**Hand-over after the visit: bench welding positioner**

The customer makes welding accessories and sells them through dealers to small pipe and repair shops. These shops weld flanges to pipe with a fixed torch and turn the work by hand, so the seams are uneven. They want a bench positioner: a table tilted by hand and turned by a motor, with a 300 mm three-jaw lever chuck, a separate control box and a foot pedal.

What it has to do:
- Carry 300 kg with the table flat, and 150 kg at any tilt. The load's centre of gravity lies up to 75 mm out from the table face and 50 mm off centre.
- Turn at 0.2 to 2.5 rpm, both ways, from a 200 W motor on single-phase 220 V.
- Tilt from upright to flat and at least 30 degrees beyond. One person does this at full load, with no more than 150 N on the handle. The table must not run away when he lets go.
- Grip round work from 20 to 350 mm, and swing work 600 mm across with the table upright.
- Return 250 A of welding current without sending it through the bearings.
- Run from the pedal or for a set time. It must never start by itself when the mains comes back.

Where it stands: on a bench 900 mm deep, under a shelf 850 mm above the bench top, held by M12 bolts. Two people lift it there, so 90 kg is the limit without box and pedal. Expect grinding dust and spatter. Dealers do the repairs, so wearing parts should be ordinary stock items.

Volume is 400 a year. The customer wants a works cost of about 1,300 euros and won't pay for expensive tooling up front. How and where the pieces are made is up to us.

# The design

**What the load does to each axis**

Three cases matter. Upright, 150 kg sitting 50 mm off centre asks 1,471 N x 0.05 m = 74 N m of the rotation drive. The same load twists the tilt axis. With the table face 145 mm out from that axis, it gives 1,471 x 0.22 = 324 N m. Table and chuck add roughly 40, so I design for 380 N m. Flat, 300 kg mainly presses down on the pivots.

**Two pivots, and how high they stand**

A single arm at one side leaves the front open, but its one pivot must carry the whole load as a bending moment. A cradle between two uprights turns most of that into plain radial load, so I take the cradle.

Work 600 mm across needs 300 mm under the spindle. The motor stands 319 mm above the tilt axis when the table is upright, so the 850 mm shelf allows an axis no higher than 531. I set it at 420. The machine is then 739 high, and the nearest obstacle to the work is the inner top edge of a foot, 394 mm from the spindle, once the loose control box stands aside.

The feet reach 290 mm forward, past the load's centre of gravity at 220, so the machine doesn't tip before it is bolted down.

**A frame without tooling**

Cast side frames would need large patterns. At 400 a year and this cost aim, I use 6 mm S355 plate, laser-cut and folded into channels, welded to 60 mm square-tube feet. Three 19 mm tie rods set the uprights 362 mm apart. On the left, a peg replaces one rod screw and gives a hanging point beside the box.

The cradle is a 120 x 80 x 6 tube with 12 mm end plates, a welded-in bearing housing and two trunnions. Welding pulls it out of true, so the journals are finished afterwards, and the bearing bore and reducer seat are cut from them. The right pivot, next to the tilt gear, sees about 3 kN. On a 35 x 16 mm lined bush that is 5.4 MPa, of the 140 it bears when turning slowly.

**Tilting 380 N m by hand**

A bought worm reducer on the trunnion is the obvious choice, but the size that suits the rotation drive peaks at 150 N m. One that holds 380 is bigger and dearer. A large sector over a small worm does it with little material: module 3, part of a 90-tooth wheel, 135.5 mm pitch radius. The tooth force is 380 / 0.1355 = 2.8 kN.

With a 36 mm worm, 4.8 degrees of lead and friction of 0.10, the worm takes 2,800 x 0.018 x tan 10.9° = 9.7 N m. Bearing friction brings that to an estimated 11.7, and to 14.1 if the worm's friction is 0.14. On a 200 mm handwheel, with its crank at 91 mm, 14.1 N m would take 155 N. I fit a 250 mm wheel: at 116 mm that is 122 N, and 101 N at friction 0.10. One turn tilts the table 4 degrees.

The sector is a sand-cast phosphor-bronze rim, so only the part that needs bronze is bronze. It is hobbed straight across, and the hardened C45 worm beds in its own track. Two 51104 thrust bearings take the tooth force. One milled block carries both shaft bushes, and two dowels fix its mesh.

The handwheel goes at the rear, behind everything that swings. A wheel at the front would stand in the welder's way. From the front of the feet to the crank at its lowest is 766 mm, within the 900 mm bench.

Backlash of 0.3 mm and 0.2 mm of play at the thrust bearings let the table rock 0.21 degrees, so a hand lever clamps the sector plate to the right upright. The pin it pulls on runs in an arc slot, whose ends stop the tilt at 135 degrees of travel.

**Turning slowly without running back**

The motor's 1,800 rpm must come down 720 times. A spur gearmotor alone would let off-centre work drive it backwards, and would need a brake. A 12:1 spur gearhead followed by a 60:1 worm reducer gives 2.5 rpm and should hold the table, since friction takes over half the power; to be tested at 74 N m. Both are catalogue units, which suits the dealers and the cost aim, but the reducer's input is bored to 15 mm to order. A milled aluminium adapter joins them.

The reducer is rated at 95 N m against the 74 needed. The motor could overload it, so the controller limits current to 0.68 A: 0.89 N m/A x 0.58 A x 720 x 0.4 = 149 N m at stall, just under the reducer's peak of 150. The efficiency of 0.4 is a guess, so the limit must be set from a measured stall torque.

Two sealed 6210 bearings, 97 mm apart, carry the C45 spindle. Upright, the front one takes 1,471 x 218 / 97 = 3.3 kN from the load, well inside its static rating of 23 kN.

**A chuck light enough to lift**

A solid iron chuck 300 across and 85 deep, with a 100 mm bore, weighs about 38 kg. That would break the 90 kg limit. Mine is a thin sand-cast body with three raised ribs for the jaws, at an estimated 12 kg complete. Two levers turn the scroll directly, so there are no bevel pinions or key.

The pitch is 12.7 mm. For 2 kN a jaw, with friction of 0.1 at about 100 mm radius, each hand pulls (60 + 12) / (2 x 0.23) = 157 N, plus whatever friction the jaws' slides add. With serrated noses (friction 0.5), three jaws pass 3 x 2,000 x 0.5 x 0.025 = 75 N m on 50 mm work, barely the 74 needed, so 150 kg is chucked only from 100 mm (150 N m) up, a limit I have yet to put to the customer. Reversible top jaws extend the range to 396 mm. Heavy or oily work is bolted to the table's six slots, which reach out beyond the chuck.

**Welding current and leads**

A copper-graphite brush bears on the bare back of the table. Its aluminium holder stands on phenolic laminate. Four 12.5 mm² leads carry 250 A at 5 A/mm² to a brass stud for the work lead. The spring gives 1.13 N/mm x 29 mm = 33 N.

The lined pivot bushes don't conduct, so a 4 mm² strap earths the frame to the cradle. The motor lead hangs in a free loop between a clip on the cradle and one on the left upright.

**Control**

Apart from the two mains switches, the switches and the pedal carry only 12 V. A relay holds itself in during a timed or locked run, and drops out when power fails. Moving the direction switch stops and brakes the motor before it reverses. With the power toggle alone, a pedal held down when the mains comes back would start the table. So the box gets its mains through a stock no-volt switch in its own housing, screwed to the outside of the right foot, where the welder reaches it from the front. The box stands loose and could tip under a blow on the button; the foot is bolted down. The no-volt switch drops out with the mains and stays out until someone presses its start button. Its red button is the emergency stop. The box is two folded sheets, with the electronics built up on a separate plate that then goes in.

**Building and servicing it**

The cradle is built up with its spindle and sector, and hung in the right frame. The worm block follows, then the left frame closes on the rods. Reducer, motor, handwheel, brush, table and chuck go on from outside. To change the brush, open the jaws and take off the table with the chuck on it; its four screws are reached through the chuck's bore.

**Check against the brief**

- 300 kg flat, 150 kg tilted: met by calculation for pivots, bearings and drive. Uprights and welds still need their sums. Sector tooth pressure is an estimated 890 MPa against 1,000 allowed, so it is to be tested; if the teeth bruise, the sector must be hobbed with a throat. Jaw grip on heavy work is also to be tested.
- Speed: 2.5 rpm met, both ways. Smooth running at 0.2 rpm is to be tested.
- 200 W, 220 V: met.
- Tilt: met, 45 degrees past flat.
- Handle force: 101 N at friction 0.10 and about 122 N at 0.14, without the brake below. To be tested, as is his reach: the crank is 700 mm behind the front of the feet. If that is too far, its shaft must be led forward.
- No running away: missed. The worm locks only above a friction of about 0.08. Very slippery grease could defeat it, so the clamp should be tight before letting go. It can't hold the load alone: that takes 380 / 0.062 = 6.1 kN of friction at its pin, more than an M10 hand lever gives. He may let go in mid-turn, so the worm shaft needs a brake that holds the load alone, up to 2,800 x 0.018 x tan 4.8° = 4.2 N m. A plain drag brake would bring the crank to (14.1 + 4.2) / 0.116 = 158 N at friction 0.14. Either the brake frees itself while he cranks, both ways, or the wheel grows again: still to be worked out, then tested.
- Grip: met, 10 to 194 mm and, with the top jaws reversed, 192 to 396. Noses 22 mm thick would start at 196 and miss the 2 mm between, so they are 24: 196 - 2 x 2 = 192.
- 600 mm swing: met, 788 mm.
- Height and depth: met, 740 and 795 mm at worst, tilted with the top jaws reversed and wide open.
- Mass: I specify 73.4 kg; adding up the pieces gives nearer 82. Either meets 90 as drawn, but the brake, the table's insulation and the gear cover come on top: to be weighed with them.
- 250 A: the brush is a 300 A type; heating is to be tested. The spindle isn't insulated, so the work lead must go on the stud and nowhere else. A clamp on the frame would burn bearings and earth strap, so the table must be insulated from the spindle. Until then, keeping the current out of the bearings is missed for a wrongly placed clamp. Still to be worked out is how to insulate the table's spigot and four screws as well as its seat, so that the joint carries the load and grinding dust can't bridge it.
- Pedal and timed run: met. No self-start: met for timed and locked runs by the relay, and for a pedal held down by the no-volt switch.
- M12 bolts: met, 14 mm holes.
- Stock wearing parts: met for bearings, bushes, brush and gearmotor; missed for the reducer, whose input is bored to order, and for sector, worm, scroll and jaws, which are ours. Will the customer stock these for his dealers?
- Cost: not costed; this must be done against the 1,300 euros before release. Folded frame, bought drive, bronze rim and sand castings serve it.

Weak spots: the tilt gear is open to dust and needs a cover, so protection from dust is missed there. A fixed hood can't go all the way round: the teeth reach 138 mm from the tilt axis, and the table's back sweeps past at 131. Its shape is still to be worked out. The control box has open vents, so dust gets in there too: they need filters, and the heat inside must then be calculated. Spatter on the rubber leads is to be tested. Nothing stops the jaws from winding out of the scroll, so one of them needs an end stop, which holds all three. That stop must take all the levers can give, 3 x 2 = 6 kN, and the rib has only 7 mm of height for it above the jaw's guide. This too is still to be worked out.

The model below doesn't have the brake, the table's insulation, the gear cover, the jaw stop or the vent filters yet, and I won't release it without all of them.

design.py (build123d, millimetres) builds the pieces and their assembly, and ends with product, the parts list, where each made piece names the folder of its shop programs. Its other words: bodies: what moves as one, the first standing still; joins: how the copies of a body hold; joints: a tree, each at 0 in the pose drawn; after: joints that move first; holds_by: the pair that keeps a setting, or hand, or load; flexible: thin and springy; stops: copies that meet at the end of a range; couples: gears, screws, belts and cables; followers: pushed along until they touch; springs: their two ends; cables: drawn only; order: each copy with the way it comes from, and how far; show: about six seconds of the product at work; comes_out: pulls right out; carries: the load of its use; yearly: how many are made in a year; spec: the ratings, loads, sizes and flows of such a product; drives: what moves each axis; tools: tool points with their payload; unit: two parts of one bought reducer or screw. Part 1 of 3:

FILE: design.py
"""Rotary welding positioner, 300 kg, 200 W: hand-tilted, motor-turned table with a lever scroll chuck, control box and pedal."""
from math import cos, degrees, acos, atan, pi, radians, sin, tan

from build123d import *


# ---- Axes
PIVOT_H = 420  # tilt axis above the floor
TABLE_OUT = 145  # table face from the tilt axis
TILT_RANGE = 135  # from upright (+90) past flat to -45
TABLE_TURN = 2.5
SCROLL_TURN = 60.5  # angle of the levers on the table

# ---- Frame
FOOT, FOOT_WALL, FOOT_R, FOOT_L, FOOT_X = 60, 4, 6, 580, 190
ANCHOR_D, ANCHOR_Y = 14, 250  # for M12 floor bolts
INNER_X, PLATE, PLATE_R, FLANGE = 181, 6, 6, 27  # uprights of cold-forming S355MC: inner face, thickness, bend radius, flange
UP_FRONT, UP_REAR = -60, 110
UP_TOP, UP_ROUND, FLANGE_TOP, SLOPE_Y, SET_BACK = 475, 50, 395, 65, 3  # top of the uprights
ROD_D, ROD_SCREW = 19, 10
RODS = [(-35, 81), (-35, 271), (72, 81)]  # y, z; the peg holds the last one on the left
PEG_D, PEG_L, PEG_STUD, PEG_FLATS, PEG_FLAT_L, PEG_GAP = 16, 45, 20, 13, 12, 2
EARTH_AT, LEAD_CLIP_AT = (40, 136), (40, 270)  # in the left upright: protective earth screw; screw of the motor lead's clip
BOND_SCREW, BOND_AT, BOND_UP, BOND_RISE = 4, (85, 300), 48, 30  # bonding strap: its screws; y, z in the left upright; above the tilt axis in the end plate; rise of that tag
BOSS_D, BOSS_SPIGOT, BOSS_L = 60, 48, 17  # pivot boss
JOURNAL, BUSH_OD, BUSH_L, BUSH_FLANGE, BUSH_T = 35, 39, 16, 47, 2  # ISO 3547 flanged bush
CAP_D, CAP_T, END_PLAY = 56, 4, 0.5
WELD_PLAY = 0.15  # round a boss that is welded in
RUN = 0.05  # running clearance, taken off the shaft
CLEAR = {3: 3.4, 4: 4.5, 5: 5.5, 6: 6.6, 8: 9, 10: 11}  # ISO 273 medium
PITCH = {3: 0.5, 4: 0.7, 5: 0.8, 6: 1, 8: 1.25, 10: 1.5, 16: 2}

# ---- Cradle (x along the tilt axis, y toward the motor, z out along the spindle)
BEAM_H, BEAM_DEPTH, BEAM_WALL, BEAM_R, BEAM_X = 120, 80, 6, 9, 140
BEAM_BACK, BEAM_SKIM = -21, 0.5  # the reducer plate's seat, and how deep it is faced after welding
BEAM_FRONT = BEAM_BACK - BEAM_SKIM + BEAM_DEPTH
END_T, END_LIP, END_LOBE = 12, 4, 32  # end plate and sector plate
FAN_R, FAN_FOOT, FAN_WINDOW = 130, -25, (82, 44, -45, -2)  # the sector plate's fan; its window: radius, width, from, to
STUB_D, STUB_L, COLLAR_D = 30, END_T - 1, 50  # trunnions; the stub ends inside its plate, which lies flat on the beam's end
COLLAR_L = INNER_X - BUSH_T - END_PLAY - BEAM_X - END_T
TRUNNION_L = INNER_X + BOSS_L + END_PLAY - BEAM_X - END_T
BRG_ID, BRG_OD, BRG_W, BRG_FRONT, BRG_REAR = 50, 90, 20, 89, -8  # 6210-2RS, and where each begins
SPACER_L = BRG_FRONT - BRG_REAR - BRG_W
INNER_SHOULDER, OUTER_SHOULDER = 58, 83  # abutments of a 6210
NIP = 0.6  # the front bearing stands proud by more than the 0.44 that rings, spacer and bore can lose, so the retainer always clamps
HOUSING_D, HOUSING_TAIL, HOUSING_FRONT, TAIL_BEVEL = 120, 100, BRG_FRONT + BRG_W - NIP, 4  # the bevel takes the rear weld
RETAINER_T, RETAINER_PCD = 6, 105
MOUNT_L, MOUNT_H, MOUNT_T, MOUNT_BORE, MOUNT_SCREWS = 236, 100, 8, 52, (210, 72)  # reducer plate

# ---- Spindle and table
TABLE_D, TABLE_T, TABLE_BORE, TABLE_PCD, TABLE_SCREW_AT = 400, 14, 40, 76, 60
SLOT_W, SLOT_OUT, SLOTS = 10, 184, 6
SLOT_IN, RINGS, RING_DEPTH = 118, (200, 280), 0.4  # the slots and their bolts stay outside the brush's track; centring rings
REGISTER_D, REGISTER_ID, REGISTER_DEPTH, REGISTER_PLAY = 136, 99, 2, 0.06  # ring recess that centres the chuck's spigot
CBORE_D, CBORE_DEPTH = 15, 8.5  # for M8 socket screws
HUB_D, HUB_T, SPIGOT_L = 100, 15, 10  # spindle flange
TAIL_D, TAIL_FROM, TAIL_END = 25, -20, -110  # in the reducer's 25 H8 hollow shaft
RELIEF_D, RELIEF_W, NUT_PITCH = 47.5, 4, 1.5  # DIN 76 relief of the M50 x 1.5 thread
TAIL_KEY, TAIL_KEY_Z = (8, 7, 50, 4), -72  # DIN 6885 A: width, height, length, depth in the shaft

# ---- Tilt gear
# 150 kg with the table upright is 380 N m, or 2.8 kN at the teeth. Greased (friction 0.1) the worm takes 11.7 N m with its bearings: 101 N at the crank.
# Two teeth share the load at 890 MPa, of the 1000 that bronze bears against a hardened worm.
MODULE, TEETH, WORM_PD, PRESSURE, BACKLASH = 3, 90, 36, 20, 0.3  # single start, right hand
LEAD_ANGLE = 4.8  # locks itself
LEAD = pi * MODULE / cos(radians(LEAD_ANGLE))
WHEEL_PD = TEETH * LEAD / pi
CENTRES = (WHEEL_PD + WORM_PD) / 2
SECTOR_T, SECTOR_INNER, SECTOR_FROM, SECTOR_TO = 20, 114, -8, 140  # bronze rim; its teeth are hobbed straight across, and the worm beds its own throat
SECTOR_HOLE_R, SECTOR_BOLT_AT, SECTOR_DOWEL, SECTOR_DOWEL_AT = 122, range(-2, SECTOR_TO, 34), 6, (8, 124)
WORM_X, WORM_RISE = BEAM_X - SECTOR_T / 2, 15  # the shaft rises toward the rear
# A thrust ball bearing 51104 at each end of the worm
THRUST_BALL_BEARING_BORE = 20  # bore of the shaft washer
THRUST_BALL_BEARING_OD = 35  # outside diameter of the housing washer
THRUST_BALL_BEARING_H = 10  # height
THRUST_BALL_BEARING_HB = 21  # bore of the housing washer, clear of the shaft
THRUST_BALL_BEARING_R = 0.3  # smallest corner radius of the washers
THRUST_BALL_BEARING_BALL = 5.556  # ball diameter
THRUST_BALL_BEARING_N = 13  # balls
# An ISO 8752 pin holds the worm on its shaft
SPRING_PIN_D = 5  # nominal diameter: that of the drilled hole
SPRING_PIN_L = 28  # length
SPRING_PIN_WALL = 1  # wall thickness
SPRING_PIN_CHAMFER = 1  # length of the tapered ends
SPRING_PIN_SLOT = 0.6  # slot width, fitted
WORM_L, WORM_COLLAR, WORM_SHOULDER, WORM_JOURNAL, THRUST_PLAY = 40, SPRING_PIN_L, 32, THRUST_BALL_BEARING_BORE, 0.1
WORM_BUSH = (WORM_JOURNAL, 23, 15)  # ISO 3547: bore, outside, length
BLOCK_H, BLOCK_LUG, BLOCK_BACK, BLOCK_CORNER, BLOCK_FILLET, BLOCK_UP = 38, 16, 16, 10, 11, 14  # one block carries both bushes; its back stands higher than they do
BLOCK_HOLES, BLOCK_DOWEL, BLOCK_DOWEL_AT = (22, 88), 8, 24  # two dowels set the mesh and take the thrust
BLOCK_IN = WORM_SHOULDER + THRUST_PLAY + THRUST_BALL_BEARING_H
BLOCK_OUT = BLOCK_IN + BLOCK_LUG
WHEEL_SEAT, WHEEL_FROM, WHEEL_HUB_L, WHEEL_KEY = 16, 320, 28, (5, 5, 20, 3)  # the wheel stands behind all that table, levers and motor sweep
END_WASHER = (6.4, 24, 4)  # holds the handwheel on
WHEEL_D, WHEEL_RIM, WHEEL_HUB, GRIP_D, GRIP_NECK, GRIP_L = 250, 18, 38, 22, 13, 70  # DIN 950 handwheel
CLAMP_R, CLAMP_ANGLE, CLAMP_SLOT = 62, 35, 19  # clamp pin: from the tilt axis, above the rearward level
PIN_D, PIN_L, PIN_NOSE, PIN_FLATS, PIN_FLAT_L = 32, INNER_X - BEAM_X - END_T, 18, 27, 12
PIN_THREAD, PIN_TAIL, PIN_NECK, PIN_TAP = 16, 23, (13, 3), 18  # its tail, through sector plate and lock nut; thread relief: diameter, width
LEVER_L, LEVER_HUB, LEVER_HUB_H, LEVER_H = 80, 23, 33, 59
LEVER_STUD, LEVER_WASHER = 20, (10.5, 36, 6)  # the washer bridges the slot

# ---- Rotation drive
RED_W, RED_CENTRES, RED_HALF, RED_TOP, RED_INPUT = 87, 50, 60, 84, 80  # NMRV 050
RED_SPIGOT, RED_SPIGOT_H, RED_PCD, RED_SHAFT, RED_BORE, RED_RATIO = 70, 2.5, 85, 40, 15, 60
RED_Z = BEAM_BACK - MOUNT_T - RED_W / 2
B14_D, B14_SPIGOT, B14_SPIGOT_H, B14_PCD, B14_T = 90, 60, 2.5, 75, 6  # its input flange, IEC 63 B14
ADAPTER_T, ADAPTER_CBORE = 14, (10, 8)  # joins that flange to the gearhead
GEAR_W, GEAR_L, GEAR_OFFSET, GEAR_RATIO, GEAR_BOSS, GEAR_SHAFT_L = 90, 65, 15, 12, (34, 7), 38  # 5GU gearhead, shaft 15
EAR_W, EAR_T, EAR_HOLES, GEAR_KEY = 130, 12, (110, 60), (5, 5, 20, 3)  # its flange and key
MOTOR_D, MOTOR_FLANGE, MOTOR_L, BELL_D, BELL_L, MOTOR_TURN, GLAND_ANGLE = 95, 14, 106, 90, 40, -6, 35
MOTOR_RPM = 1800

# ---- Welding current return
PAD_W, PAD_L, PAD_T, PAD_FROM, PAD_SCREWS = 80, 70, 12, -15, (62, 40)  # insulator
HOLDER_W, HOLDER_H, HOLDER_BASE, HOLDER_FROM, HOLDER_TO = 44, 40, 9, -20, 120
POST_H, POST_TO, GUIDE_FROM, HOLDER_SCREWS, STUD_Z = 32, 12, 88, [(13, 22), (-13, 46)], -4
BRUSH_W, BRUSH_H, BRUSH_L, BRUSH_PLAY, GUIDE_R = 32, 25, 58, 0.3, 4.5
BRUSH_Y = HOLDER_BASE + (BRUSH_H + BRUSH_PLAY) / 2
SPRING_D, SPRING_WIRE, SPRING_FREE, SPRING_COILS, SEAT_D, SEAT_DEPTH = 17, 1.5, 100, 12, 18, 5
SPRING_L = TABLE_OUT - TABLE_T - BRUSH_L - POST_TO + 2 * SEAT_DEPTH

# ---- Chuck (z from the table face)
CHUCK_D, CHUCK_BORE, CHUCK_FACE, CHUCK_PCD, RIB_W, RIB_TOP, RIB_DRAFT, RIB_FILLET = 300, 100, 28, 120, 56, 40, 2, 3
JAW_ANGLES = (-90, 30, 150)
OILER_R, OILER_ANGLE, OILER_D = 102, -30, 8
CHUCK_HUB, SKIRT_ID, SKIRT_Z, RECESS_Z = 140, 286, 8, 19.5
CLIP_D, CLIP_T, CLIP_W, CLIP_GROOVE = 137, 2.5, 4, 2.7  # snap ring SW 140; it carries only the scroll's weight
SCROLL_D, SCROLL_Z, SCROLL_T, SCROLL_PLAY = 284, 7.5, 11.5, 0.15
SCROLL_PITCH, SPIRAL_W, SPIRAL_H, SPIRAL_R, SPIRAL_ARCS = 12.7, 6, 4, 76, 30  # arcs of 60 degrees
ARM_W, ARM_T, ARM_FROM, ARM_TO = 25, 6, 100, 244  # chuck levers
JAW_W, JAW_PLAY, BASE_FROM, BASE_TO, BASE_TOP = 20, 0.1, 30, 140, 42
WAY_FLOOR, TONGUE_Z, TONGUE_H, TONGUE_GAP = SCROLL_Z + SCROLL_T - SPIRAL_H, 26, 7, 12
TOOTH_Z, TOOTH_ROOT, TOOTH_W, TOOTH_R = 15.8, 19.6, 6.2, 50
NOSE_AT, NOSE_L, NOSE_H, NOSE_BEVEL, TOP_L, TOP_H, JAW_SCREWS = 19, 24, 43, 1.5, 86, 14, (71, 92)
# Where its teeth bite (friction 0.5), 2 kN a jaw passes the rated 74 N m to work of 50 mm or more.
GRIP_PITCH, GRIP_DEPTH, GRIP_FROM, GRIP_ROWS = 4, 1.2, 2.5, (10, 6)  # crossed vee grooves in the front and back of the nose
TENON_W, TENON_H, TENON_AT = 8, 2, sum(JAW_SCREWS) / 2  # the top jaw turns round on it
JAW_TRAVEL = (-14, 78)  # grips 10 to 194, or 58 to 242 from inside; with the tops turned round the jaws close 10 further, and grip 192 to 396

# ---- Control box (origin under the middle of the panel, y to the rear)
BOX_AT, BOX_W, BOX_L, BOX_H, VISOR = (-306, -210, 2), 120, 255, 234, 5
SHEET, LIP, BEND_END = 1.2, 18, 3.6  # sheet and bend radius; lips; a bend stops so far from a corner
COLUMN, ROW_1, ROW_2, KNOB_Z, TIMER_Z = 33.5, 200, 156, 111, 39
TOGGLES = [(COLUMN, ROW_1), (-COLUMN, ROW_2), (0, ROW_2), (COLUMN, ROW_2)]  # power, auto/foot, lock, direction
KNOB_SET, KNOB_HALF = 70, 150  # the pointer, clockwise from upright; half the knob's travel
LAMP_AT, BUTTON_AT, PANEL_HOLE, POT_HOLE, POT_TAB = (-COLUMN, ROW_1), (0, ROW_1), 12.2, 9.8, 11.5
TIMER, TIMER_CUT, TIMER_L = 48, 45, 96  # IEC 61554 cut-out
TOP_SCREWS = [(49, 25), (49, 228)]
SIDE_SCREWS = [(y, z) for z in (200, 24) for y in (11, BOX_L - 11)]  # y, z
GRIP_AT, GRIP_SPAN, HANDLE = 125, 112, (136, 28, 36)  # carrying handle: length, width, height
INLET_AT, INLET_CUT, SOCKETS = (-25, 180), (27.5, 32), {20: (20, 45), 16: (-28, 45)}  # IEC 60320 C14; GX20, GX16
TRAY_X, TRAY_T, TRAY_Y, TRAY_TOP, TRAY_TOE = 50, 1.5, (66, 232), 215, -12  # mounting plate
TRAY_STUDS, BOX_EARTH, COVER_EARTH = [(-2, 122), (-2, 220)], (-32, 228), (215, 120)
BOARD_AT, BOARD, BOARD_HOLES, STANDOFF = (184, 64), (90, 76, 1.6), (80, 66), 10  # relay board
BOARD_PIN_Y = 31  # mains terminals along its upper edge, 12 V along the lower
BOARD_PINS = {**{pin: (10 * k - 27, BOARD_PIN_Y) for k, pin in enumerate(("L", "L1", "A+", "M2", "A-", "M1"))},
              **{pin: (5 * k - 14, -BOARD_PIN_Y) for k, pin in enumerate(("+", "RUN", "-", "SET", "REV"))}}
CONTROLLER_AT, CONTROLLER, CONTROLLER_HOLES, CONTROLLER_SEAT = (123, 167), (109, 92, 32), 100, 2  # speed controller
SUPPLY_AT, SUPPLY, SUPPLY_HOLES = (100, 91), (62.5, 51, 28), 39
RELAY_AT, RELAY_SOCKET, RELAY_HOLES = (197, 172), (23, 72, 22), 59
TAPPING, TAPPING_PILOT, TAPPING_CLEAR = 3.5, 2.7, 4
PEDAL_AT, PEDAL_TURN, PEDAL, PEDAL_PIVOT, PEDAL_TRAVEL = (-405, -349, 0), 3, (66, 90, 22), (76, 14), 3
MAINS_AT, MAINS_SWITCH, STOP_BUTTON, START_BUTTON = (FOOT_X + FOOT / 2, -150, 2), (60, 110, 50), (40, 20), (16, 4)  # no-volt switch on the right foot; its buttons: diameter, height
MAINS_LUG, MAINS_SCREWS = (3, 142), [(-63, 25), (63, 25)]  # its back plate: thickness, length; y, z of its M4 screws

LOW = (Align.CENTER, Align.CENTER, Align.MIN)
HIGH = (Align.CENTER, Align.CENTER, Align.MAX)
CUT = Mode.SUBTRACT


def polar(r, angle):
    return r * cos(radians(angle)), r * sin(radians(angle))


def circle_of(pcd, count, start=0):
    return [polar(pcd / 2, start + 360 * k / count) for k in range(count)]


def corners_of(w, h):
    return [(sx * w / 2, sy * h / 2) for sx, sy in ((1, 1), (-1, 1), (-1, -1), (1, -1))]


def corner(points, k):
    """Corner k of an outline of (r, z) corners; a third number chamfers it."""
    r, z, *c = points[k]
    ends = [Vector(r, z) + (Vector(*other[:2]) - Vector(r, z)).normalized() * c[0] for other in (points[k - 1], points[(k + 1) % len(points)])] if c else [Vector(r, z)]
    return [(p.X, p.Y) for p in ends]


def between_corners(points, first, last):
    run = [p for k in range(min(first, last), max(first, last) + 1) for p in corner(points, k)]
    return run if first <= last else run[::-1]


def half_section(points):
    """The sketch that is revolved about Z."""
    return Plane.XZ * Face(Wire.make_polygon(between_corners(points, 0, len(points) - 1)))


def ring(bore, outside, z0, z1, c=0.3):
    return [(bore / 2, z0, c), (outside / 2, z0, c), (outside / 2, z1, c), (bore / 2, z1, c)]


def bent(points, t, r):
    """Section of sheet whose outer face runs anticlockwise through square corners."""
    way = [(Vector(*b) - Vector(*a)).normalized() for a, b in zip(points, points[1:])]
    left = [Vector(-w.Y, w.X) * t for w in way]
    inner = [Vector(*p) + a + b for p, a, b in zip(points, [Vector(), *left], [*left, Vector()])]
    face = Face(Wire.make_polygon([*points, *inner[::-1]]))
    for line, radius in ((points, r + t), (inner, r)):
        face = face.fillet_2d(radius, [face.vertices().sort_by_distance(p)[0] for p in line[1:-1]])
    return face


def drilled(d, depth):
    """A blind hole down from z = 0, with the point of a 140 degree drill."""
    core = d - PITCH[d]
    return Solid.revolve(half_section([(0, 0), (d / 2, 0), (d / 2, -depth), (core / 2, -depth), (core / 2, -depth - 2 * PITCH[d]), (0, -depth - 2 * PITCH[d] - 0.18 * core)]), 360, Axis.Z)


def at(origin, z=(0, 0, 1), x=None):
    return Location(Plane(origin, x_dir=x, z_dir=z))


# ======================================================================== Frame
def make_foot():
    with BuildPart() as foot:
        with BuildSketch(Plane.XZ):
            RectangleRounded(FOOT, FOOT, FOOT_R)
            RectangleRounded(FOOT - 2 * FOOT_WALL, FOOT - 2 * FOOT_WALL, FOOT_R - FOOT_WALL, mode=CUT)
        extrude(amount=FOOT_L / 2, both=True)
        with BuildSketch(Plane.YZ):  # both ends mitred at 45 degrees
            Trapezoid(FOOT_L + 2, FOOT + 2, 45)
        extrude(amount=FOOT, both=True, mode=Mode.INTERSECT)
        with Locations((0, -ANCHOR_Y, 0), (0, ANCHOR_Y, 0)):
            Cylinder(ANCHOR_D / 2, FOOT, align=HIGH, mode=CUT)
        with Locations([at((FOOT / 2, MAINS_AT[1] + y, MAINS_AT[2] + z - FOOT / 2), (1, 0, 0)) for y, z in MAINS_SCREWS]):  # for the no-volt switch; used on the right foot only
            Cylinder(4 / 2, FOOT_WALL, align=HIGH, mode=CUT)
    return foot.part


BLOCK_SCREWS = [(y - BLOCK_UP, z) for y, z in corners_of(*BLOCK_HOLES)]
BLOCK_DOWELS = [(-BLOCK_UP, s * BLOCK_DOWEL_AT) for s in (-1, 1)]


def on_upright(holes):
    """y, z in the frame of holes in the worm block's seating face."""
    along, down = Vector(*polar(1, WORM_RISE)), Vector(*polar(1, WORM_RISE - 90))
    spots = [Vector(0, PIVOT_H) + down * (CENTRES + a) + along * b for a, b in holes]
    return [(p.X, p.Y) for p in spots]


def upright_holes(hand):
    rods = {CLEAR[ROD_SCREW]: [(hand * y, z) for y, z in RODS]}
    if hand > 0:
        return {**rods, CLEAR[8]: on_upright(BLOCK_SCREWS), BLOCK_DOWEL: on_upright(BLOCK_DOWELS)}
    return {**rods, CLEAR[8]: [(-EARTH_AT[0], EARTH_AT[1])], CLEAR[6]: [(-LEAD_CLIP_AT[0], LEAD_CLIP_AT[1])], BOND_SCREW: [(-BOND_AT[0], BOND_AT[1])]}


def make_upright(hand):
    """A channel with its flanges outward (+Z). X is hand times the frame's y, Y the height above the floor."""
    front, rear = UP_FRONT + PLATE + PLATE_R + SET_BACK, UP_REAR - PLATE - PLATE_R - SET_BACK
    top_rear = [(UP_REAR, FLANGE_TOP), (rear, FLANGE_TOP), (rear, FLANGE_TOP + 15), (SLOPE_Y, UP_TOP)]
    outline = [(UP_FRONT, FOOT), (UP_REAR, FOOT), *top_rear, (front, UP_TOP), (front, FLANGE_TOP), (UP_FRONT, FLANGE_TOP)]
    x0, x1 = sorted((hand * UP_FRONT, hand * UP_REAR))
    with BuildPart() as upright:
        extrude(Plane.XZ * bent([(x0, FLANGE), (x0, 0), (x1, 0), (x1, FLANGE)], PLATE, PLATE_R), UP_TOP, dir=(0, 1, 0))
        with BuildSketch() as side:
            Polygon(*[(hand * y, z) for y, z in outline][::hand], align=None)
            for y, z, r in [(front, UP_TOP, UP_ROUND), (front, FLANGE_TOP, 2.5), (rear, FLANGE_TOP, 2.5), (SLOPE_Y, UP_TOP, 15)]:
                fillet(side.vertices().sort_by_distance((hand * y, z))[0], r)
        extrude(amount=FLANGE, mode=Mode.INTERSECT)
        fillet([g.sort_by(Axis.Y)[-1] for g in (upright.edges().filter_by(Axis.X).group_by(Axis.Z)[-1].filter_by(lambda e: s * (e.center().X - (x0 + x1) / 2) > 0) for s in (-1, 1))], 10)
        with BuildSketch():
            with Locations((0, PIVOT_H)):
                Circle(BOSS_SPIGOT / 2 + WELD_PLAY)
            for d, spots in upright_holes(hand).items():
                with Locations(spots):
                    Circle(d / 2)
            if hand > 0:  # the clamp's slot; its ends stop the tilt
                spare = degrees((CLAMP_SLOT - PIN_NOSE - 0.2) / 2 / CLAMP_R)
                SlotArc(Edge.make_circle(CLAMP_R, Plane((0, PIVOT_H, 0)), CLAMP_ANGLE - TILT_RANGE + spare, CLAMP_ANGLE - spare), CLAMP_SLOT)
        extrude(amount=PLATE, mode=CUT)
    return upright.part


def make_right_upright():
    return make_upright(1)


def make_left_upright():
    return make_upright(-1)


PIVOT_BOSS = [(BUSH_OD / 2, 0, 1), (BOSS_SPIGOT / 2, 0, 0.5), (BOSS_SPIGOT / 2, PLATE), (BOSS_D / 2, PLATE), (BOSS_D / 2, BOSS_L, 1), (BUSH_OD / 2, BOSS_L, 0.5)]


def make_pivot_boss():
    with BuildPart() as boss:
        revolve(half_section(PIVOT_BOSS), Axis.Z)
    return boss.part


def make_pivot_cap():
    with BuildPart() as cap:
        Cylinder(CAP_D / 2, CAP_T, align=LOW)
        Hole(CLEAR[10] / 2)
    return cap.part


TIE_ROD = [(0, -INNER_X), (ROD_D / 2, -INNER_X, 0.5), (ROD_D / 2, INNER_X, 0.5), (0, INNER_X)]
ROD_TAP = 24


def make_tie_rod():
    hole = drilled(ROD_SCREW, ROD_TAP)
    with BuildPart() as rod:
        revolve(half_section(TIE_ROD), Axis.Z)
        with Locations(at((0, 0, INNER_X)), at((0, 0, -INNER_X), (0, 0, -1))):
            add(hole, mode=CUT)
    return rod.part


PEG_NECK, PEG_TAP = (7.8, 4), 14  # thread relief: diameter, width
BOX_PEG = [(0, -PEG_STUD), (ROD_SCREW / 2, -PEG_STUD, 1), (ROD_SCREW / 2, -PEG_NECK[1]), (PEG_NECK[0] / 2, -PEG_NECK[1]), (PEG_NECK[0] / 2, 0), (PEG_D / 2, 0), (PEG_D / 2, PEG_L, 0.5), (0, PEG_L)]


def make_box_peg():
    hole = drilled(6, PEG_TAP)
    with BuildPart() as peg:
        revolve(half_section(BOX_PEG), Axis.Z)
        with Locations((0, 0, PEG_L)):
            add(hole, mode=CUT)
        with Locations([(0, s * (PEG_FLATS + PEG_D) / 2, PEG_FLAT_L) for s in (-1, 1)]):  # spanner flats
            Box(PEG_D, PEG_D, PEG_FLAT_L, mode=CUT)
    return peg.part


# ======================================================================== Cradle
BEAM_MID, SEAT_L = BEAM_FRONT - BEAM_DEPTH / 2, MOUNT_L + 4
PAD_HOLES = [(x, PAD_FROM + PAD_L / 2 + z) for x, z in corners_of(*PAD_SCREWS)]


def make_cradle_beam():
    with BuildPart() as beam:
        with BuildSketch(Plane.YZ), Locations((0, BEAM_MID)):
            RectangleRounded(BEAM_H, BEAM_DEPTH, BEAM_R)
            RectangleRounded(BEAM_H - 2 * BEAM_WALL, BEAM_DEPTH - 2 * BEAM_WALL, BEAM_R - BEAM_WALL, mode=CUT)
        extrude(amount=BEAM_X, both=True)
        Hole(HOUSING_TAIL / 2 + WELD_PLAY)
        with Locations((0, 0, BEAM_BACK)):  # seat of the reducer plate
            Box(SEAT_L, BEAM_H, BEAM_WALL, align=HIGH, mode=CUT)
        with Locations([(x, y, BEAM_BACK) for x, y in corners_of(*MOUNT_SCREWS)]):
            Cylinder(6 / 2, BEAM_WALL, align=LOW, mode=CUT)
        with Locations([at((x, BEAM_H / 2, z), (0, 1, 0)) for x, z in PAD_HOLES]):
            Cylinder(6 / 2, BEAM_WALL, align=HIGH, mode=CUT)
    return beam.part


MESH = WORM_RISE - 90  # where the sector's X points, from the rearward level
FAN_BOLTS, FAN_DOWELS = ([polar(SECTOR_HOLE_R, MESH + a) for a in angles] for angles in (SECTOR_BOLT_AT, SECTOR_DOWEL_AT))
CLAMP_AT = polar(CLAMP_R, CLAMP_ANGLE)


def make_end_plate():
    """X points to the rear, Y toward the motor."""
    with BuildPart() as plate:
        with BuildSketch() as outline:
            with Locations((-BEAM_MID, 0)):
                RectangleRounded(BEAM_DEPTH + 2 * END_LIP, BEAM_H + 2 * END_LIP, BEAM_R + END_LIP)
            Circle(END_LOBE)
            fillet(outline.vertices().filter_by(lambda v: abs(Vector(v).length - END_LOBE) < 0.01 and v.X < END_LOBE - 1), 6)
        extrude(amount=END_T)
        Hole(STUB_D / 2 + WELD_PLAY)
        with Locations((0, BOND_UP)):
            Hole(BOND_SCREW / 2)
    return plate.part


def make_sector_plate():
    """The right end plate, drawn out to a fan that carries the sector and the clamp pin."""
    half, (window_r, window_w, *window) = BEAM_H / 2 + END_LIP, FAN_WINDOW
    with BuildPart() as plate:
        with BuildSketch() as outline:
            with BuildLine():
                rim = CenterArc((0, 0), FAN_R, MESH + SECTOR_FROM, SECTOR_TO - SECTOR_FROM)
                Polyline(rim @ 1, (FAN_FOOT, half), (-BEAM_FRONT - END_LIP, half), (-BEAM_FRONT - END_LIP, -half), (FAN_FOOT, -half), rim @ 0)
            make_face()
            fillet(outline.vertices().filter_by(lambda v: v.X < 0), BEAM_R + END_LIP)
            fillet(outline.vertices().filter_by(lambda v: abs(Vector(v).length - FAN_R) < 0.01), 6)
            SlotArc(Edge.make_circle(window_r, Plane.XY, *window), window_w, mode=CUT)
        extrude(amount=END_T, dir=(0, 0, 1))
        Hole(STUB_D / 2 + WELD_PLAY)
        for spots, d in ((FAN_BOLTS, CLEAR[6]), (FAN_DOWELS, SECTOR_DOWEL), ([CLAMP_AT], PIN_THREAD)):
            with Locations(spots):
                Hole(d / 2)
    return plate.part


TRUNNION = [(0, -STUB_L), (STUB_D / 2, -STUB_L, 1), (STUB_D / 2, 0), (COLLAR_D / 2, 0, 0.5), (COLLAR_D / 2, COLLAR_L, 1),
            ((JOURNAL - RUN) / 2, COLLAR_L), ((JOURNAL - RUN) / 2, TRUNNION_L, 1), (0, TRUNNION_L)]
TRUNNION_TAP = 20


def make_trunnion():
    hole = drilled(10, TRUNNION_TAP)
    with BuildPart() as trunnion:
        revolve(half_section(TRUNNION), Axis.Z)
        with Locations((0, 0, TRUNNION_L)):
            add(hole, mode=CUT)
    return trunnion.part


BEARING_HOUSING = [(OUTER_SHOULDER / 2, BEAM_BACK, 0.5), (HOUSING_TAIL / 2, BEAM_BACK, TAIL_BEVEL), (HOUSING_TAIL / 2, BEAM_FRONT), (HOUSING_D / 2, BEAM_FRONT), (HOUSING_D / 2, HOUSING_FRONT, 1),
                   (BRG_OD / 2, HOUSING_FRONT, 1), (BRG_OD / 2, BRG_REAR), (OUTER_SHOULDER / 2, BRG_REAR)]
RETAINER_SCREWS, RETAINER_TAP = circle_of(RETAINER_PCD, 4, 45), 13


def make_bearing_housing():
    hole = drilled(6, RETAINER_TAP)
    with BuildPart() as housing:
        revolve(half_section(BEARING_HOUSING), Axis.Z)
        with Locations([(x, y, HOUSING_FRONT) for x, y in RETAINER_SCREWS]):
            add(hole, mode=CUT)
    return housing.part


RETAINER_D, SINK = 124, {6: 13.6, 8: 18.1}  # ISO 10642 countersinks


def make_bearing_retainer():
    with BuildPart() as retainer:
        Cylinder(RETAINER_D / 2, RETAINER_T, align=LOW)
        Hole(OUTER_SHOULDER / 2)
        with Locations([(x, y, RETAINER_T) for x, y in RETAINER_SCREWS]):
            CounterSinkHole(CLEAR[6] / 2, SINK[6] / 2, counter_sink_angle=90)
    return retainer.part


INNER_SPACER = ring(BRG_ID + 0.3, INNER_SHOULDER, 0, SPACER_L, 0.5)
OUTER_SPACER = ring(OUTER_SHOULDER, BRG_OD - 0.2, 0, SPACER_L, 0.5)


def make_inner_spacer():
    with BuildPart() as spacer:
        revolve(half_section(INNER_SPACER), Axis.Z)
    return spacer.part


def make_outer_spacer():
    with BuildPart() as spacer:
        revolve(half_section(OUTER_SPACER), Axis.Z)
    return spacer.part


RED_SCREWS = circle_of(RED_PCD, 4, 45)


def make_reducer_plate():
    """The reducer lies against z = 0, its spigot in the recess."""
    with BuildPart() as plate:
        with BuildSketch():
            RectangleRounded(MOUNT_L, MOUNT_H, 6)
        extrude(amount=MOUNT_T)
        Hole(MOUNT_BORE / 2)
        Cylinder(RED_SPIGOT / 2, RED_SPIGOT_H + 0.5, align=LOW, mode=CUT)
        with Locations(corners_of(*MOUNT_SCREWS)):
            Hole(CLEAR[6] / 2)
        with Locations([(x, y, MOUNT_T) for x, y in RED_SCREWS]):
            CounterSinkHole(CLEAR[8] / 2, SINK[8] / 2, counter_sink_angle=90)
    return plate.part


EAR_SCREWS = [(GEAR_OFFSET + x, y) for x, y in corners_of(*EAR_HOLES)]
B14_SCREWS = circle_of(B14_PCD, 4)


def make_motor_adapter():
    """Its spigot enters the reducer's input flange, and its bore takes the gearhead's boss."""
    with BuildPart() as adapter:
        with BuildSketch(), Locations((GEAR_OFFSET, 0)):
            RectangleRounded(EAR_W, GEAR_W, 6)
        extrude(amount=ADAPTER_T)
        revolve(half_section([(0, -B14_SPIGOT_H), ((B14_SPIGOT - RUN) / 2, -B14_SPIGOT_H, 0.5), ((B14_SPIGOT - RUN) / 2, 0), (0, 0)]), Axis.Z)
        Hole(GEAR_BOSS[0] / 2)
        chamfer(adapter.edges().filter_by(GeomType.CIRCLE).filter_by(lambda e: abs(e.radius - GEAR_BOSS[0] / 2) < 0.01).sort_by(Axis.Z)[-1], 0.5)
        with Locations(EAR_SCREWS):
            Hole(8 / 2)
        with Locations([(x, y, ADAPTER_T) for x, y in B14_SCREWS]):
            CounterBoreHole(CLEAR[5] / 2, ADAPTER_CBORE[0] / 2, ADAPTER_CBORE[1])
    return adapter.part


# ======================================================================== Spindle and table
HUB_FACE, SEAT_R = TABLE_OUT - TABLE_T, (BRG_ID + 0.01) / 2  # bearing seat k6
RELIEF_Z = BRG_REAR + RELIEF_W - 1
SPINDLE = [(0, TAIL_END), ((TAIL_D - 0.02) / 2, TAIL_END, 1), ((TAIL_D - 0.02) / 2, TAIL_FROM), (BRG_ID / 2, TAIL_FROM, 1), (BRG_ID / 2, RELIEF_Z - RELIEF_W), (RELIEF_D / 2, RELIEF_Z - RELIEF_W),
           (RELIEF_D / 2, RELIEF_Z), (SEAT_R, RELIEF_Z), (SEAT_R, BRG_FRONT + BRG_W), (INNER_SHOULDER / 2, BRG_FRONT + BRG_W), (INNER_SHOULDER / 2, HUB_FACE - HUB_T),
           (HUB_D / 2, HUB_FACE - HUB_T, 0.5), (HUB_D / 2, HUB_FACE, 0.5), ((TABLE_BORE - 0.03) / 2, HUB_FACE), ((TABLE_BORE - 0.03) / 2, HUB_FACE + SPIGOT_L, 1), (0, HUB_FACE + SPIGOT_L)]
TABLE_SCREWS = circle_of(TABLE_PCD, 4, TABLE_SCREW_AT)
CHUCK_SCREWS = circle_of(CHUCK_PCD, 3, 90)


def keyway(key, shaft, z):
    """The floor of a DIN 6885 keyway on the +X side of a shaft."""
    return Plane((shaft / 2 - key[3], 0, z), x_dir=(0, 0, 1), z_dir=(1, 0, 0))


def make_spindle():
    with BuildPart() as spindle:
        revolve(half_section(SPINDLE), Axis.Z)
        with Locations([(x, y, HUB_FACE) for x, y in TABLE_SCREWS]):
            Cylinder(8 / 2, HUB_T, align=HIGH, mode=CUT)
        with BuildSketch(keyway(TAIL_KEY, TAIL_D, TAIL_KEY_Z)):
            SlotOverall(TAIL_KEY[2], TAIL_KEY[0])
        extrude(amount=TAIL_KEY[1], mode=CUT)
    return spindle.part


TABLE_EDGE = 0.5


def make_table():
    with BuildPart() as table:
        revolve(half_section(ring(TABLE_BORE, TABLE_D, -TABLE_T, 0, TABLE_EDGE)), Axis.Z)
        for d in RINGS:
            revolve(half_section([(d / 2 - RING_DEPTH, 0), (d / 2, -RING_DEPTH), (d / 2 + RING_DEPTH, 0)]), Axis.Z, mode=CUT)
        with BuildSketch():
            Circle(REGISTER_D / 2)
            Circle(REGISTER_ID / 2, mode=CUT)
        extrude(amount=-REGISTER_DEPTH, mode=CUT)
        with BuildSketch(), PolarLocations((SLOT_IN + SLOT_OUT) / 2, SLOTS):
            SlotOverall(SLOT_OUT - SLOT_IN, SLOT_W)
        extrude(amount=-TABLE_T, mode=CUT)
        with Locations(TABLE_SCREWS):
            CounterBoreHole(CLEAR[8] / 2, CBORE_D / 2, CBORE_DEPTH)
        with Locations(CHUCK_SCREWS):
            Hole(8 / 2)
    return table.part


# ======================================================================== Tilt gear
SECTOR_TIP = WHEEL_PD / 2 + MODULE
SECTOR_BOLTS, SECTOR_DOWELS = ([polar(SECTOR_HOLE_R, a) for a in angles] for angles in (SECTOR_BOLT_AT, SECTOR_DOWEL_AT))


def sector_outline():
    with BuildSketch(mode=Mode.PRIVATE) as blank:
        with BuildLine():
            tip, inner = (CenterArc((0, 0), r, SECTOR_FROM, SECTOR_TO - SECTOR_FROM) for r in (SECTOR_TIP, SECTOR_INNER))
            for end in (0, 1):
                Line(tip @ end, inner @ end)
        make_face()
    return blank.sketch


def tooth_gap(turn):
    """One involute gap of the sector, centred on the angle turn."""
    pressure = atan(tan(radians(PRESSURE)) / cos(radians(LEAD_ANGLE)))
    base, involute = WHEEL_PD / 2 * cos(pressure), lambda a: tan(a) - a
    half = lambda r: degrees((LEAD / 2 + BACKLASH / 2) / WHEEL_PD + involute(acos(base / r)) - involute(pressure))
    radii = (WHEEL_PD / 2 - 1.25 * MODULE, WHEEL_PD / 2, SECTOR_TIP + 0.3)
    a, b = ([polar(r, turn + s * half(r)) for r in radii] for s in (-1, 1))
    return Face(Wire([Edge.make_three_point_arc(*a), Edge.make_line(a[2], b[2]), Edge.make_three_point_arc(*b[::-1]), Edge.make_line(b[0], a[0])]))


def make_tilt_sector():
    reach = SECTOR_T / 2 + 1
    twist = degrees(reach * tan(radians(LEAD_ANGLE)) / (WHEEL_PD / 2))
    with BuildPart() as gap:
        loft([Pos(0, 0, s * reach) * tooth_gap(s * twist) for s in (-1, 1)], ruled=True)
    outline = sector_outline()
    with BuildPart() as sector:
        extrude(outline, SECTOR_T / 2, both=True)
        with PolarLocations(0, round((SECTOR_TO - SECTOR_FROM) * TEETH / 360) + 1, SECTOR_FROM, SECTOR_TO - SECTOR_FROM, endpoint=True):
            add(gap.part, mode=CUT)
        with Locations(SECTOR_BOLTS):
            Hole(6 / 2)
        with Locations(SECTOR_DOWELS):
            Hole(SECTOR_DOWEL / 2)
    return sector.part


WORM_TIP, WORM_ROOT, WORM_PIN_Z = WORM_PD / 2 + MODULE, WORM_PD / 2 - 1.25 * MODULE, (WORM_L / 2 + WORM_SHOULDER) / 2
WORM_BLANK = [(WORM_JOURNAL / 2, -WORM_SHOULDER, 0.5), (WORM_COLLAR / 2, -WORM_SHOULDER, 0.2), (WORM_COLLAR / 2, -WORM_L / 2), (WORM_TIP, -WORM_L / 2, 3),
              (WORM_TIP, WORM_L / 2, 3), (WORM_COLLAR / 2, WORM_L / 2), (WORM_COLLAR / 2, WORM_SHOULDER, 0.2), (WORM_JOURNAL / 2, WORM_SHOULDER, 0.5)]
WORM_FRONT, WORM_END, WORM_TAP, WHEEL_KEY_Z = -round(BLOCK_OUT), WHEEL_FROM + WHEEL_HUB_L - 1, 14, WHEEL_FROM + 14
WORM_SHAFT = [(0, WORM_FRONT), ((WORM_JOURNAL - RUN) / 2, WORM_FRONT, 1), ((WORM_JOURNAL - RUN) / 2, WHEEL_FROM, 0.5),
              ((WHEEL_SEAT - 0.02) / 2, WHEEL_FROM), ((WHEEL_SEAT - 0.02) / 2, WORM_END, 0.5), (0, WORM_END)]


def groove_width(r):
    return LEAD / 2 + BACKLASH / 2 + 2 * (r - WORM_PD / 2) * tan(radians(PRESSURE))


def make_worm():
    """A groove passes +X at z = 0."""
    over = WORM_TIP + 0.5
    with BuildPart() as groove:
        sweep(half_section([(WORM_ROOT, -groove_width(WORM_ROOT) / 2), (over, -groove_width(over) / 2), (over, groove_width(over) / 2), (WORM_ROOT, groove_width(WORM_ROOT) / 2)]),
              Edge.make_helix(LEAD, LEAD, WORM_PD / 2), is_frenet=True)
    with BuildPart() as worm:
        revolve(half_section(WORM_BLANK).rotate(Axis.Z, 45), Axis.Z)
        for turn in range(-3, 3):
            with Locations((0, 0, turn * LEAD)):
                add(groove.part, mode=CUT)
        with Locations(at((0, 0, WORM_PIN_Z), (1, 0, 0))):
            Cylinder(SPRING_PIN_D / 2, WORM_COLLAR + 2, mode=CUT)
    return worm.part


def make_worm_shaft():
    hole = drilled(6, WORM_TAP)
    with BuildPart() as shaft:
        revolve(half_section(WORM_SHAFT).rotate(Axis.Z, 45), Axis.Z)
        with Locations(at((0, 0, WORM_PIN_Z), (1, 0, 0))):
            Cylinder(SPRING_PIN_D / 2, WORM_COLLAR, mode=CUT)
        with Locations((0, 0, WORM_END)):
            add(hole, mode=CUT)
        with BuildSketch(keyway(WHEEL_KEY, WHEEL_SEAT, WHEEL_KEY_Z)):
            SlotOverall(WHEEL_KEY[2], WHEEL_KEY[0])
        extrude(amount=WHEEL_KEY[1], mode=CUT)
    return shaft.part


BLOCK_FACE, BLOCK_TAP = INNER_X - WORM_X, 13


def lug_outline():
    """Seen along the shaft: X toward the upright, Y away from the sector."""
    half, back = BLOCK_H / 2, BLOCK_FACE - BLOCK_BACK
    flat, hollows = half - BLOCK_CORNER, [(back - BLOCK_UP, -half), (half - BLOCK_CORNER + BLOCK_UP, half - BLOCK_UP)]
    with BuildSketch(mode=Mode.PRIVATE) as lug:
        Polygon((-half, flat), (-half, -flat), (-flat, -half), hollows[0], (back, -half - BLOCK_UP), (BLOCK_FACE, -half - BLOCK_UP), (BLOCK_FACE, half - BLOCK_UP), hollows[1], (flat, half), (-flat, half), align=None)
        fillet([lug.vertices().sort_by_distance(p)[0] for p in hollows], BLOCK_FILLET)
    return lug.sketch


def make_worm_block():
    hole, outline = drilled(8, BLOCK_TAP), lug_outline()
    with BuildPart() as block:
        extrude(outline, BLOCK_OUT, both=True)
        with BuildSketch(Plane.XZ), Locations((BLOCK_FACE - BLOCK_BACK, 0)):  # room for worm and thrust bearings
            RectangleRounded(2 * BLOCK_FACE, 2 * BLOCK_IN, BLOCK_FILLET, align=(Align.MAX, Align.CENTER))
        extrude(amount=BLOCK_H, both=True, mode=CUT)
        Hole(WORM_BUSH[1] / 2)
        chamfer([e for end in (0, -1) for e in block.edges().filter_by(lambda e: e.is_closed).group_by(Axis.Z)[end]], 0.5)
        with Locations([at((BLOCK_FACE, y, z), (1, 0, 0)) for y, z in BLOCK_SCREWS]):
            add(hole, mode=CUT)
        with Locations([at((BLOCK_FACE, y, z), (1, 0, 0)) for y, z in BLOCK_DOWELS]):
            Cylinder(BLOCK_DOWEL / 2, BLOCK_BACK, align=HIGH, mode=CUT)
    return block.part


PIN_END = PIN_L + PLATE - 0.5
CLAMP_PIN = [(0, -PIN_TAIL), (PIN_THREAD / 2, -PIN_TAIL, 1.2), (PIN_THREAD / 2, -PIN_NECK[1]), (PIN_NECK[0] / 2, -PIN_NECK[1]), (PIN_NECK[0] / 2, 0), (PIN_D / 2, 0),
             (PIN_D / 2, PIN_L, 0.5), (PIN_NOSE / 2, PIN_L), (PIN_NOSE / 2, PIN_END, 0.5), (0, PIN_END)]


def make_clamp_pin():
    """Its nose runs in the upright's slot and stops the tilt; the lever draws the upright against its shoulder."""
    hole = drilled(10, PIN_TAP)
    with BuildPart() as pin:
        revolve(half_section(CLAMP_PIN), Axis.Z)
        with Locations((0, 0, PIN_END)):
            add(hole, mode=CUT)
        with Locations([(0, s * (PIN_FLATS + PIN_D) / 2, PIN_L / 2) for s in (-1, 1)]):  # spanner flats
            Box(PIN_D, PIN_D, PIN_FLAT_L, mode=CUT)
    return pin.part


def make_clamp_washer():
    with BuildPart() as washer:
        Cylinder(LEVER_WASHER[1] / 2, LEVER_WASHER[2], align=LOW)
        Hole(LEVER_WASHER[0] / 2)
    return washer.part


# ======================================================================== Chuck
OILER_AT = polar(OILER_R, OILER_ANGLE)
CHUCK_SPIGOT, HUB_RELIEF = REGISTER_D - REGISTER_PLAY, 0.5  # the spigot seats on the floor of the table's recess


def rib_section(top):
    """A guide rib as cast, on a strip of the face."""
    foot, lean = RIB_W / 2 + 2 * RIB_FILLET, tan(radians(RIB_DRAFT))
    half = [(foot, CHUCK_FACE - 1), (foot, CHUCK_FACE), (RIB_W / 2 + (RIB_TOP - CHUCK_FACE) * lean, CHUCK_FACE), (RIB_W / 2 + (RIB_TOP - top) * lean, top)]
    face = Face(Wire.make_polygon([*half, *[(-y, z) for y, z in half[::-1]]]))
    return Plane.YZ * face.fillet_2d(RIB_FILLET, [face.vertices().sort_by_distance((s * half[2][0], CHUCK_FACE))[0] for s in (-1, 1)])


def make_chuck_body():
    with BuildPart() as rib:
        extrude(rib_section(RIB_TOP), CHUCK_D / 2 + 5, dir=(1, 0, 0))
    with BuildPart() as way:
        with BuildSketch(Plane.YZ.offset(CHUCK_BORE / 4)):
            with Locations((0, WAY_FLOOR)):
                Rectangle(JAW_W, RIB_TOP, align=(Align.CENTER, Align.MIN))
            with Locations([(s * (TONGUE_GAP + JAW_W) / 2, TONGUE_Z) for s in (-1, 1)]):
                Rectangle(JAW_W, TONGUE_H, align=(Align.CENTER, Align.MIN), mode=CUT)
        extrude(amount=CHUCK_D / 2)
    with BuildPart() as body:
        with Locations((0, 0, SKIRT_Z)):
            Cylinder(CHUCK_D / 2 + 1, CHUCK_FACE - SKIRT_Z, align=LOW)
        with PolarLocations(0, 3, JAW_ANGLES[0]):
            add(rib.part)
        Cylinder(CHUCK_D / 2, RIB_TOP, align=LOW, mode=Mode.INTERSECT)
        Cylinder(SKIRT_ID / 2, RECESS_Z, align=LOW, mode=CUT)
        revolve(half_section([(0, -REGISTER_DEPTH), (CHUCK_SPIGOT / 2, -REGISTER_DEPTH, 0.5), (CHUCK_SPIGOT / 2, HUB_RELIEF), (CHUCK_HUB / 2, HUB_RELIEF, 0.5), (CHUCK_HUB / 2, SCROLL_Z - CLIP_GROOVE),
                              (CLIP_D / 2, SCROLL_Z - CLIP_GROOVE), (CLIP_D / 2, SCROLL_Z), (CHUCK_HUB / 2, SCROLL_Z), (CHUCK_HUB / 2, RECESS_Z), (0, RECESS_Z)]), Axis.Z)
        Hole(CHUCK_BORE / 2)
        with PolarLocations(0, 3, JAW_ANGLES[0]):
            add(way.part, mode=CUT)
        with Locations([(x, y, CHUCK_FACE) for x, y in CHUCK_SCREWS]):
            CounterBoreHole(CLEAR[8] / 2, CBORE_D / 2, CBORE_DEPTH)
        with Locations(OILER_AT):
            Hole(OILER_D / 2)
    return body.part


def spiral(offset, first=0, last=SPIRAL_ARCS):
    """Start, middle and end of each arc of the spiral, so far outside its middle line: the involute of a hexagon."""
    step = SCROLL_PITCH / 6
    return [[Vector(*polar(step, 60 * k + 120)) + Vector(*polar(SPIRAL_R + offset + k * step, 60 * k + a)) for a in (0, 30, 60)] for k in range(first, last)]


def spiral_outline(width):
    outer, inner = spiral(width / 2), spiral(-width / 2)
    tips = [(a + b) / 2 + Vector(*polar(width / 2, angle)) for a, b, angle in ((outer[0][0], inner[0][0], -90), (outer[-1][2], inner[-1][2], 60 * SPIRAL_ARCS + 90))]
    arcs = [*outer, (outer[-1][2], tips[1], inner[-1][2]), *[a[::-1] for a in inner[::-1]], (inner[0][0], tips[0], outer[0][0])]
    return Face(Wire([Edge.make_three_point_arc(*a) for a in arcs]))

def make_scroll():
    with BuildPart() as scroll:
        Cylinder(SCROLL_D / 2, SCROLL_T - SPIRAL_H, align=LOW)
        Hole((CHUCK_HUB + SCROLL_PLAY) / 2)
        extrude(Pos(0, 0, SCROLL_T - SPIRAL_H) * spiral_outline(SPIRAL_W), SPIRAL_H, dir=(0, 0, 1))
    return scroll.part


def make_chuck_lever():
    with BuildPart() as lever:
        with BuildSketch():
            with Locations((ARM_FROM, 0)):
                Rectangle(ARM_TO - ARM_FROM - ARM_W / 2, ARM_W, align=(Align.MIN, Align.CENTER))
            with Locations((ARM_TO - ARM_W / 2, 0)):
                Circle(ARM_W / 2)
        extrude(amount=ARM_T)
    return lever.part


def jaw_teeth(number):
    """Middles of the teeth of jaw 1, 2 or 3: each set lies a third of the pitch further out."""
    groove = SPIRAL_R + SCROLL_PITCH * ((JAW_ANGLES[number - 1] - SCROLL_TURN - 30) / 360 + 0.5)
    return [x for k in range(-6, 8) if BASE_FROM + TOOTH_W / 2 < (x := groove + k * SCROLL_PITCH) < BASE_TO - TOOTH_W / 2]


JAW_TAP, JAW_GROOVE = 11, TONGUE_GAP - 0.4


def make_base_jaw(number):
    width, hole = JAW_W - JAW_PLAY, drilled(6, JAW_TAP)
    with BuildSketch() as tooth:  # flat toward the axis, crowned away from it
        Rectangle(TOOTH_W, width)
        with Locations((TOOTH_W / 2 - TOOTH_R, 0)):
            Circle(TOOTH_R, mode=Mode.INTERSECT)
    with BuildPart() as jaw:
        with BuildSketch(Plane.YZ.offset(BASE_FROM)):
            with Locations((0, TOOTH_ROOT)):
                Rectangle(width, BASE_TOP - TOOTH_ROOT, align=(Align.CENTER, Align.MIN))
            with Locations([(s * (JAW_GROOVE + JAW_W) / 2, TONGUE_Z + TONGUE_H / 2) for s in (-1, 1)]):
                Rectangle(JAW_W, TONGUE_H + JAW_PLAY, mode=CUT)
        extrude(amount=BASE_TO - BASE_FROM)
        with BuildSketch(Plane.XY.offset(TOOTH_Z)), Locations([(x, 0) for x in jaw_teeth(number)]):
            add(tooth.sketch)
        extrude(amount=TOOTH_ROOT - TOOTH_Z)
        with Locations((TENON_AT, 0, BASE_TOP)):
            Box(TENON_W, JAW_W, TENON_H + 0.5, align=HIGH, mode=CUT)
        with Locations([(x, 0, BASE_TOP) for x in JAW_SCREWS]):
            add(hole, mode=CUT)
    return jaw.part


def make_base_jaw_1():
    return make_base_jaw(1)


def make_base_jaw_2():
    return make_base_jaw(2)


def make_base_jaw_3():
    return make_base_jaw(3)


JAW_CBORE, NOSE_FILLET = (10.5, 6.5), 1
GRIP_ACROSS = [[NOSE_H - GRIP_FROM - k * GRIP_PITCH for k in range(rows)] for rows in GRIP_ROWS]
GRIP_ALONG = [(k - 1.5) * GRIP_PITCH for k in range(4)]


def make_top_jaw():
    with BuildPart() as jaw:
        with BuildSketch(Plane.XZ) as side:
            with Locations((NOSE_AT, 0)):
                Rectangle(TOP_L, TOP_H, align=Align.MIN)
                Rectangle(NOSE_L, NOSE_H, align=Align.MIN)
            fillet(side.vertices().sort_by_distance((NOSE_AT + NOSE_L, TOP_H))[0], NOSE_FILLET)
            with Locations((TENON_AT, 0)):
                Rectangle(TENON_W - RUN, 2 * TENON_H)
        extrude(amount=JAW_W / 2, both=True)
        chamfer(jaw.edges().filter_by(Axis.Z).group_by(Axis.X)[0], NOSE_BEVEL)
        for x, rows, foot in ((NOSE_AT, GRIP_ACROSS[0], 0), (NOSE_AT + NOSE_L, GRIP_ACROSS[1], GRIP_ACROSS[1][-1])):  # teeth that bite the work
            with BuildSketch(Plane.XZ), Locations([(x, z) for z in rows]):
                RegularPolygon(GRIP_DEPTH, 4)
            extrude(amount=JAW_W, both=True, mode=CUT)
            with BuildSketch(Plane.XY.offset(foot)), Locations([(x, y) for y in GRIP_ALONG]):
                RegularPolygon(GRIP_DEPTH, 4)
            extrude(amount=NOSE_H, mode=CUT)
        with Locations([(x, 0, TOP_H) for x in JAW_SCREWS]):
            CounterBoreHole(CLEAR[6] / 2, JAW_CBORE[0] / 2, JAW_CBORE[1])
    return jaw.part


# ======================================================================== Welding current return (y up from the seat, z toward the table)
PAD_CBORE, STUD_TAP = (11, 8), 18


def make_insulator():
    with BuildPart() as pad:
        with Locations((0, 0, PAD_FROM)):
            Box(PAD_W, PAD_T, PAD_L, align=(Align.CENTER, Align.MIN, Align.MIN))
        with Locations([at((x, 0, z), (0, -1, 0)) for x, z in PAD_HOLES]):
            Hole(CLEAR[6] / 2)
        with Locations([at((x, 0, z), (0, -1, 0)) for x, z in HOLDER_SCREWS]):  # the heads stay 2 mm off the cradle
            CounterBoreHole(CLEAR[5] / 2, PAD_CBORE[0] / 2, PAD_CBORE[1])
    return pad.part


def make_brush_holder():
    hole = drilled(10, STUD_TAP)
    with BuildPart() as holder:
        with BuildSketch(Plane.ZY):
            Polygon((HOLDER_FROM, 0), (HOLDER_TO, 0), (HOLDER_TO, HOLDER_H), (GUIDE_FROM, HOLDER_H), (GUIDE_FROM, HOLDER_BASE), (POST_TO, HOLDER_BASE), (POST_TO, POST_H), (HOLDER_FROM, POST_H), align=None)
        extrude(amount=HOLDER_W / 2, both=True)
        with BuildSketch(Plane.XY.offset(GUIDE_FROM)), Locations((0, BRUSH_Y)):
            RectangleRounded(BRUSH_W + BRUSH_PLAY, BRUSH_H + BRUSH_PLAY, GUIDE_R)
        extrude(amount=HOLDER_TO - GUIDE_FROM, mode=CUT)
        with Locations((0, BRUSH_Y, POST_TO)):
            Cylinder(SEAT_D / 2, SEAT_DEPTH, align=HIGH, mode=CUT)
        with Locations([at((x, 0, z), (0, 1, 0)) for x, z in HOLDER_SCREWS]):
            Cylinder(5 / 2, HOLDER_BASE, align=LOW, mode=CUT)
        with Locations(at((0, POST_H, STUD_Z), (0, 1, 0))):
            add(hole, mode=CUT)
    return holder.part


def make_brush_spring():
    with BuildPart() as spring:
        Cylinder(SPRING_D / 2, SPRING_L, align=LOW)
        Hole(SPRING_D / 2 - SPRING_WIRE)
    return spring.part


# ======================================================================== Control box
BOX_LEFT, BOX_RIGHT, BOX_TOP = SHEET - BOX_W / 2, BOX_W / 2, BOX_H - SHEET
FRONT = Plane.XZ
REAR = Plane.XZ.offset(-BOX_L)


def make_box_chassis():
    """Right wall, with panel, back, floor and top lip folded from it."""
    with BuildPart() as box:
        extrude(Pos(0, 0, BEND_END) * bent([(BOX_LEFT, LIP), (BOX_LEFT, 0), (BOX_RIGHT, 0), (BOX_RIGHT, BOX_L), (BOX_LEFT, BOX_L), (BOX_LEFT, BOX_L - LIP)], SHEET, SHEET), BOX_TOP - 2 * BEND_END, dir=(0, 0, 1))
        extrude(Plane.XZ.offset(-BEND_END) * bent([(BOX_LEFT + BEND_END, 0), (BOX_RIGHT, 0), (BOX_RIGHT, BOX_TOP), (BOX_RIGHT - LIP, BOX_TOP)], SHEET, SHEET), BOX_L - 2 * BEND_END, dir=(0, 1, 0))
        with Locations((SHEET / 2, BOX_L / 2, 0)):  # floor, panel and back reach into the corners
            Box(BOX_RIGHT - BOX_LEFT - 2 * BEND_END, BOX_L - 2 * SHEET - 1.2, SHEET, align=LOW)
        with Locations([(SHEET / 2, y, 0) for y in (SHEET / 2, BOX_L - SHEET / 2)]):
            Box(BOX_RIGHT - BOX_LEFT - 2 * BEND_END, SHEET, BOX_TOP, align=LOW)
        with BuildSketch(FRONT):
            with Locations(*TOGGLES, LAMP_AT, BUTTON_AT):
                Circle(PANEL_HOLE / 2)
            with Locations((0, KNOB_Z)):
                Circle(POT_HOLE / 2)
            with Locations((POT_TAB, KNOB_Z)):
                Circle(3 / 2)
            with Locations((0, TIMER_Z)):
                Rectangle(TIMER_CUT, TIMER_CUT)
        extrude(amount=-SHEET, mode=CUT)
        with BuildSketch(REAR):
            with Locations(INLET_AT):
                RectangleRounded(*INLET_CUT, 1)
            for d, spot in SOCKETS.items():
                with Locations(spot):
                    Circle(d / 2 + 0.1)
        extrude(amount=SHEET, mode=CUT)
        with Locations(*TRAY_STUDS, BOX_EARTH):
            Cylinder(4 / 2, SHEET, align=LOW, mode=CUT)
        with Locations(*[at((x, y, BOX_TOP)) for x, y in TOP_SCREWS], *[at((BOX_LEFT, y, z), (-1, 0, 0)) for y, z in SIDE_SCREWS]):
            Cylinder(TAPPING_PILOT / 2, SHEET, align=HIGH, mode=CUT)
    return box.part


GRIP_SCREWS = [(0, GRIP_AT + s * GRIP_SPAN / 2) for s in (-1, 1)]
BOX_VENTS = [(y, z) for y in (110, 170) for z in (50, 60, 70, 180, 190, 200)]  # left wall
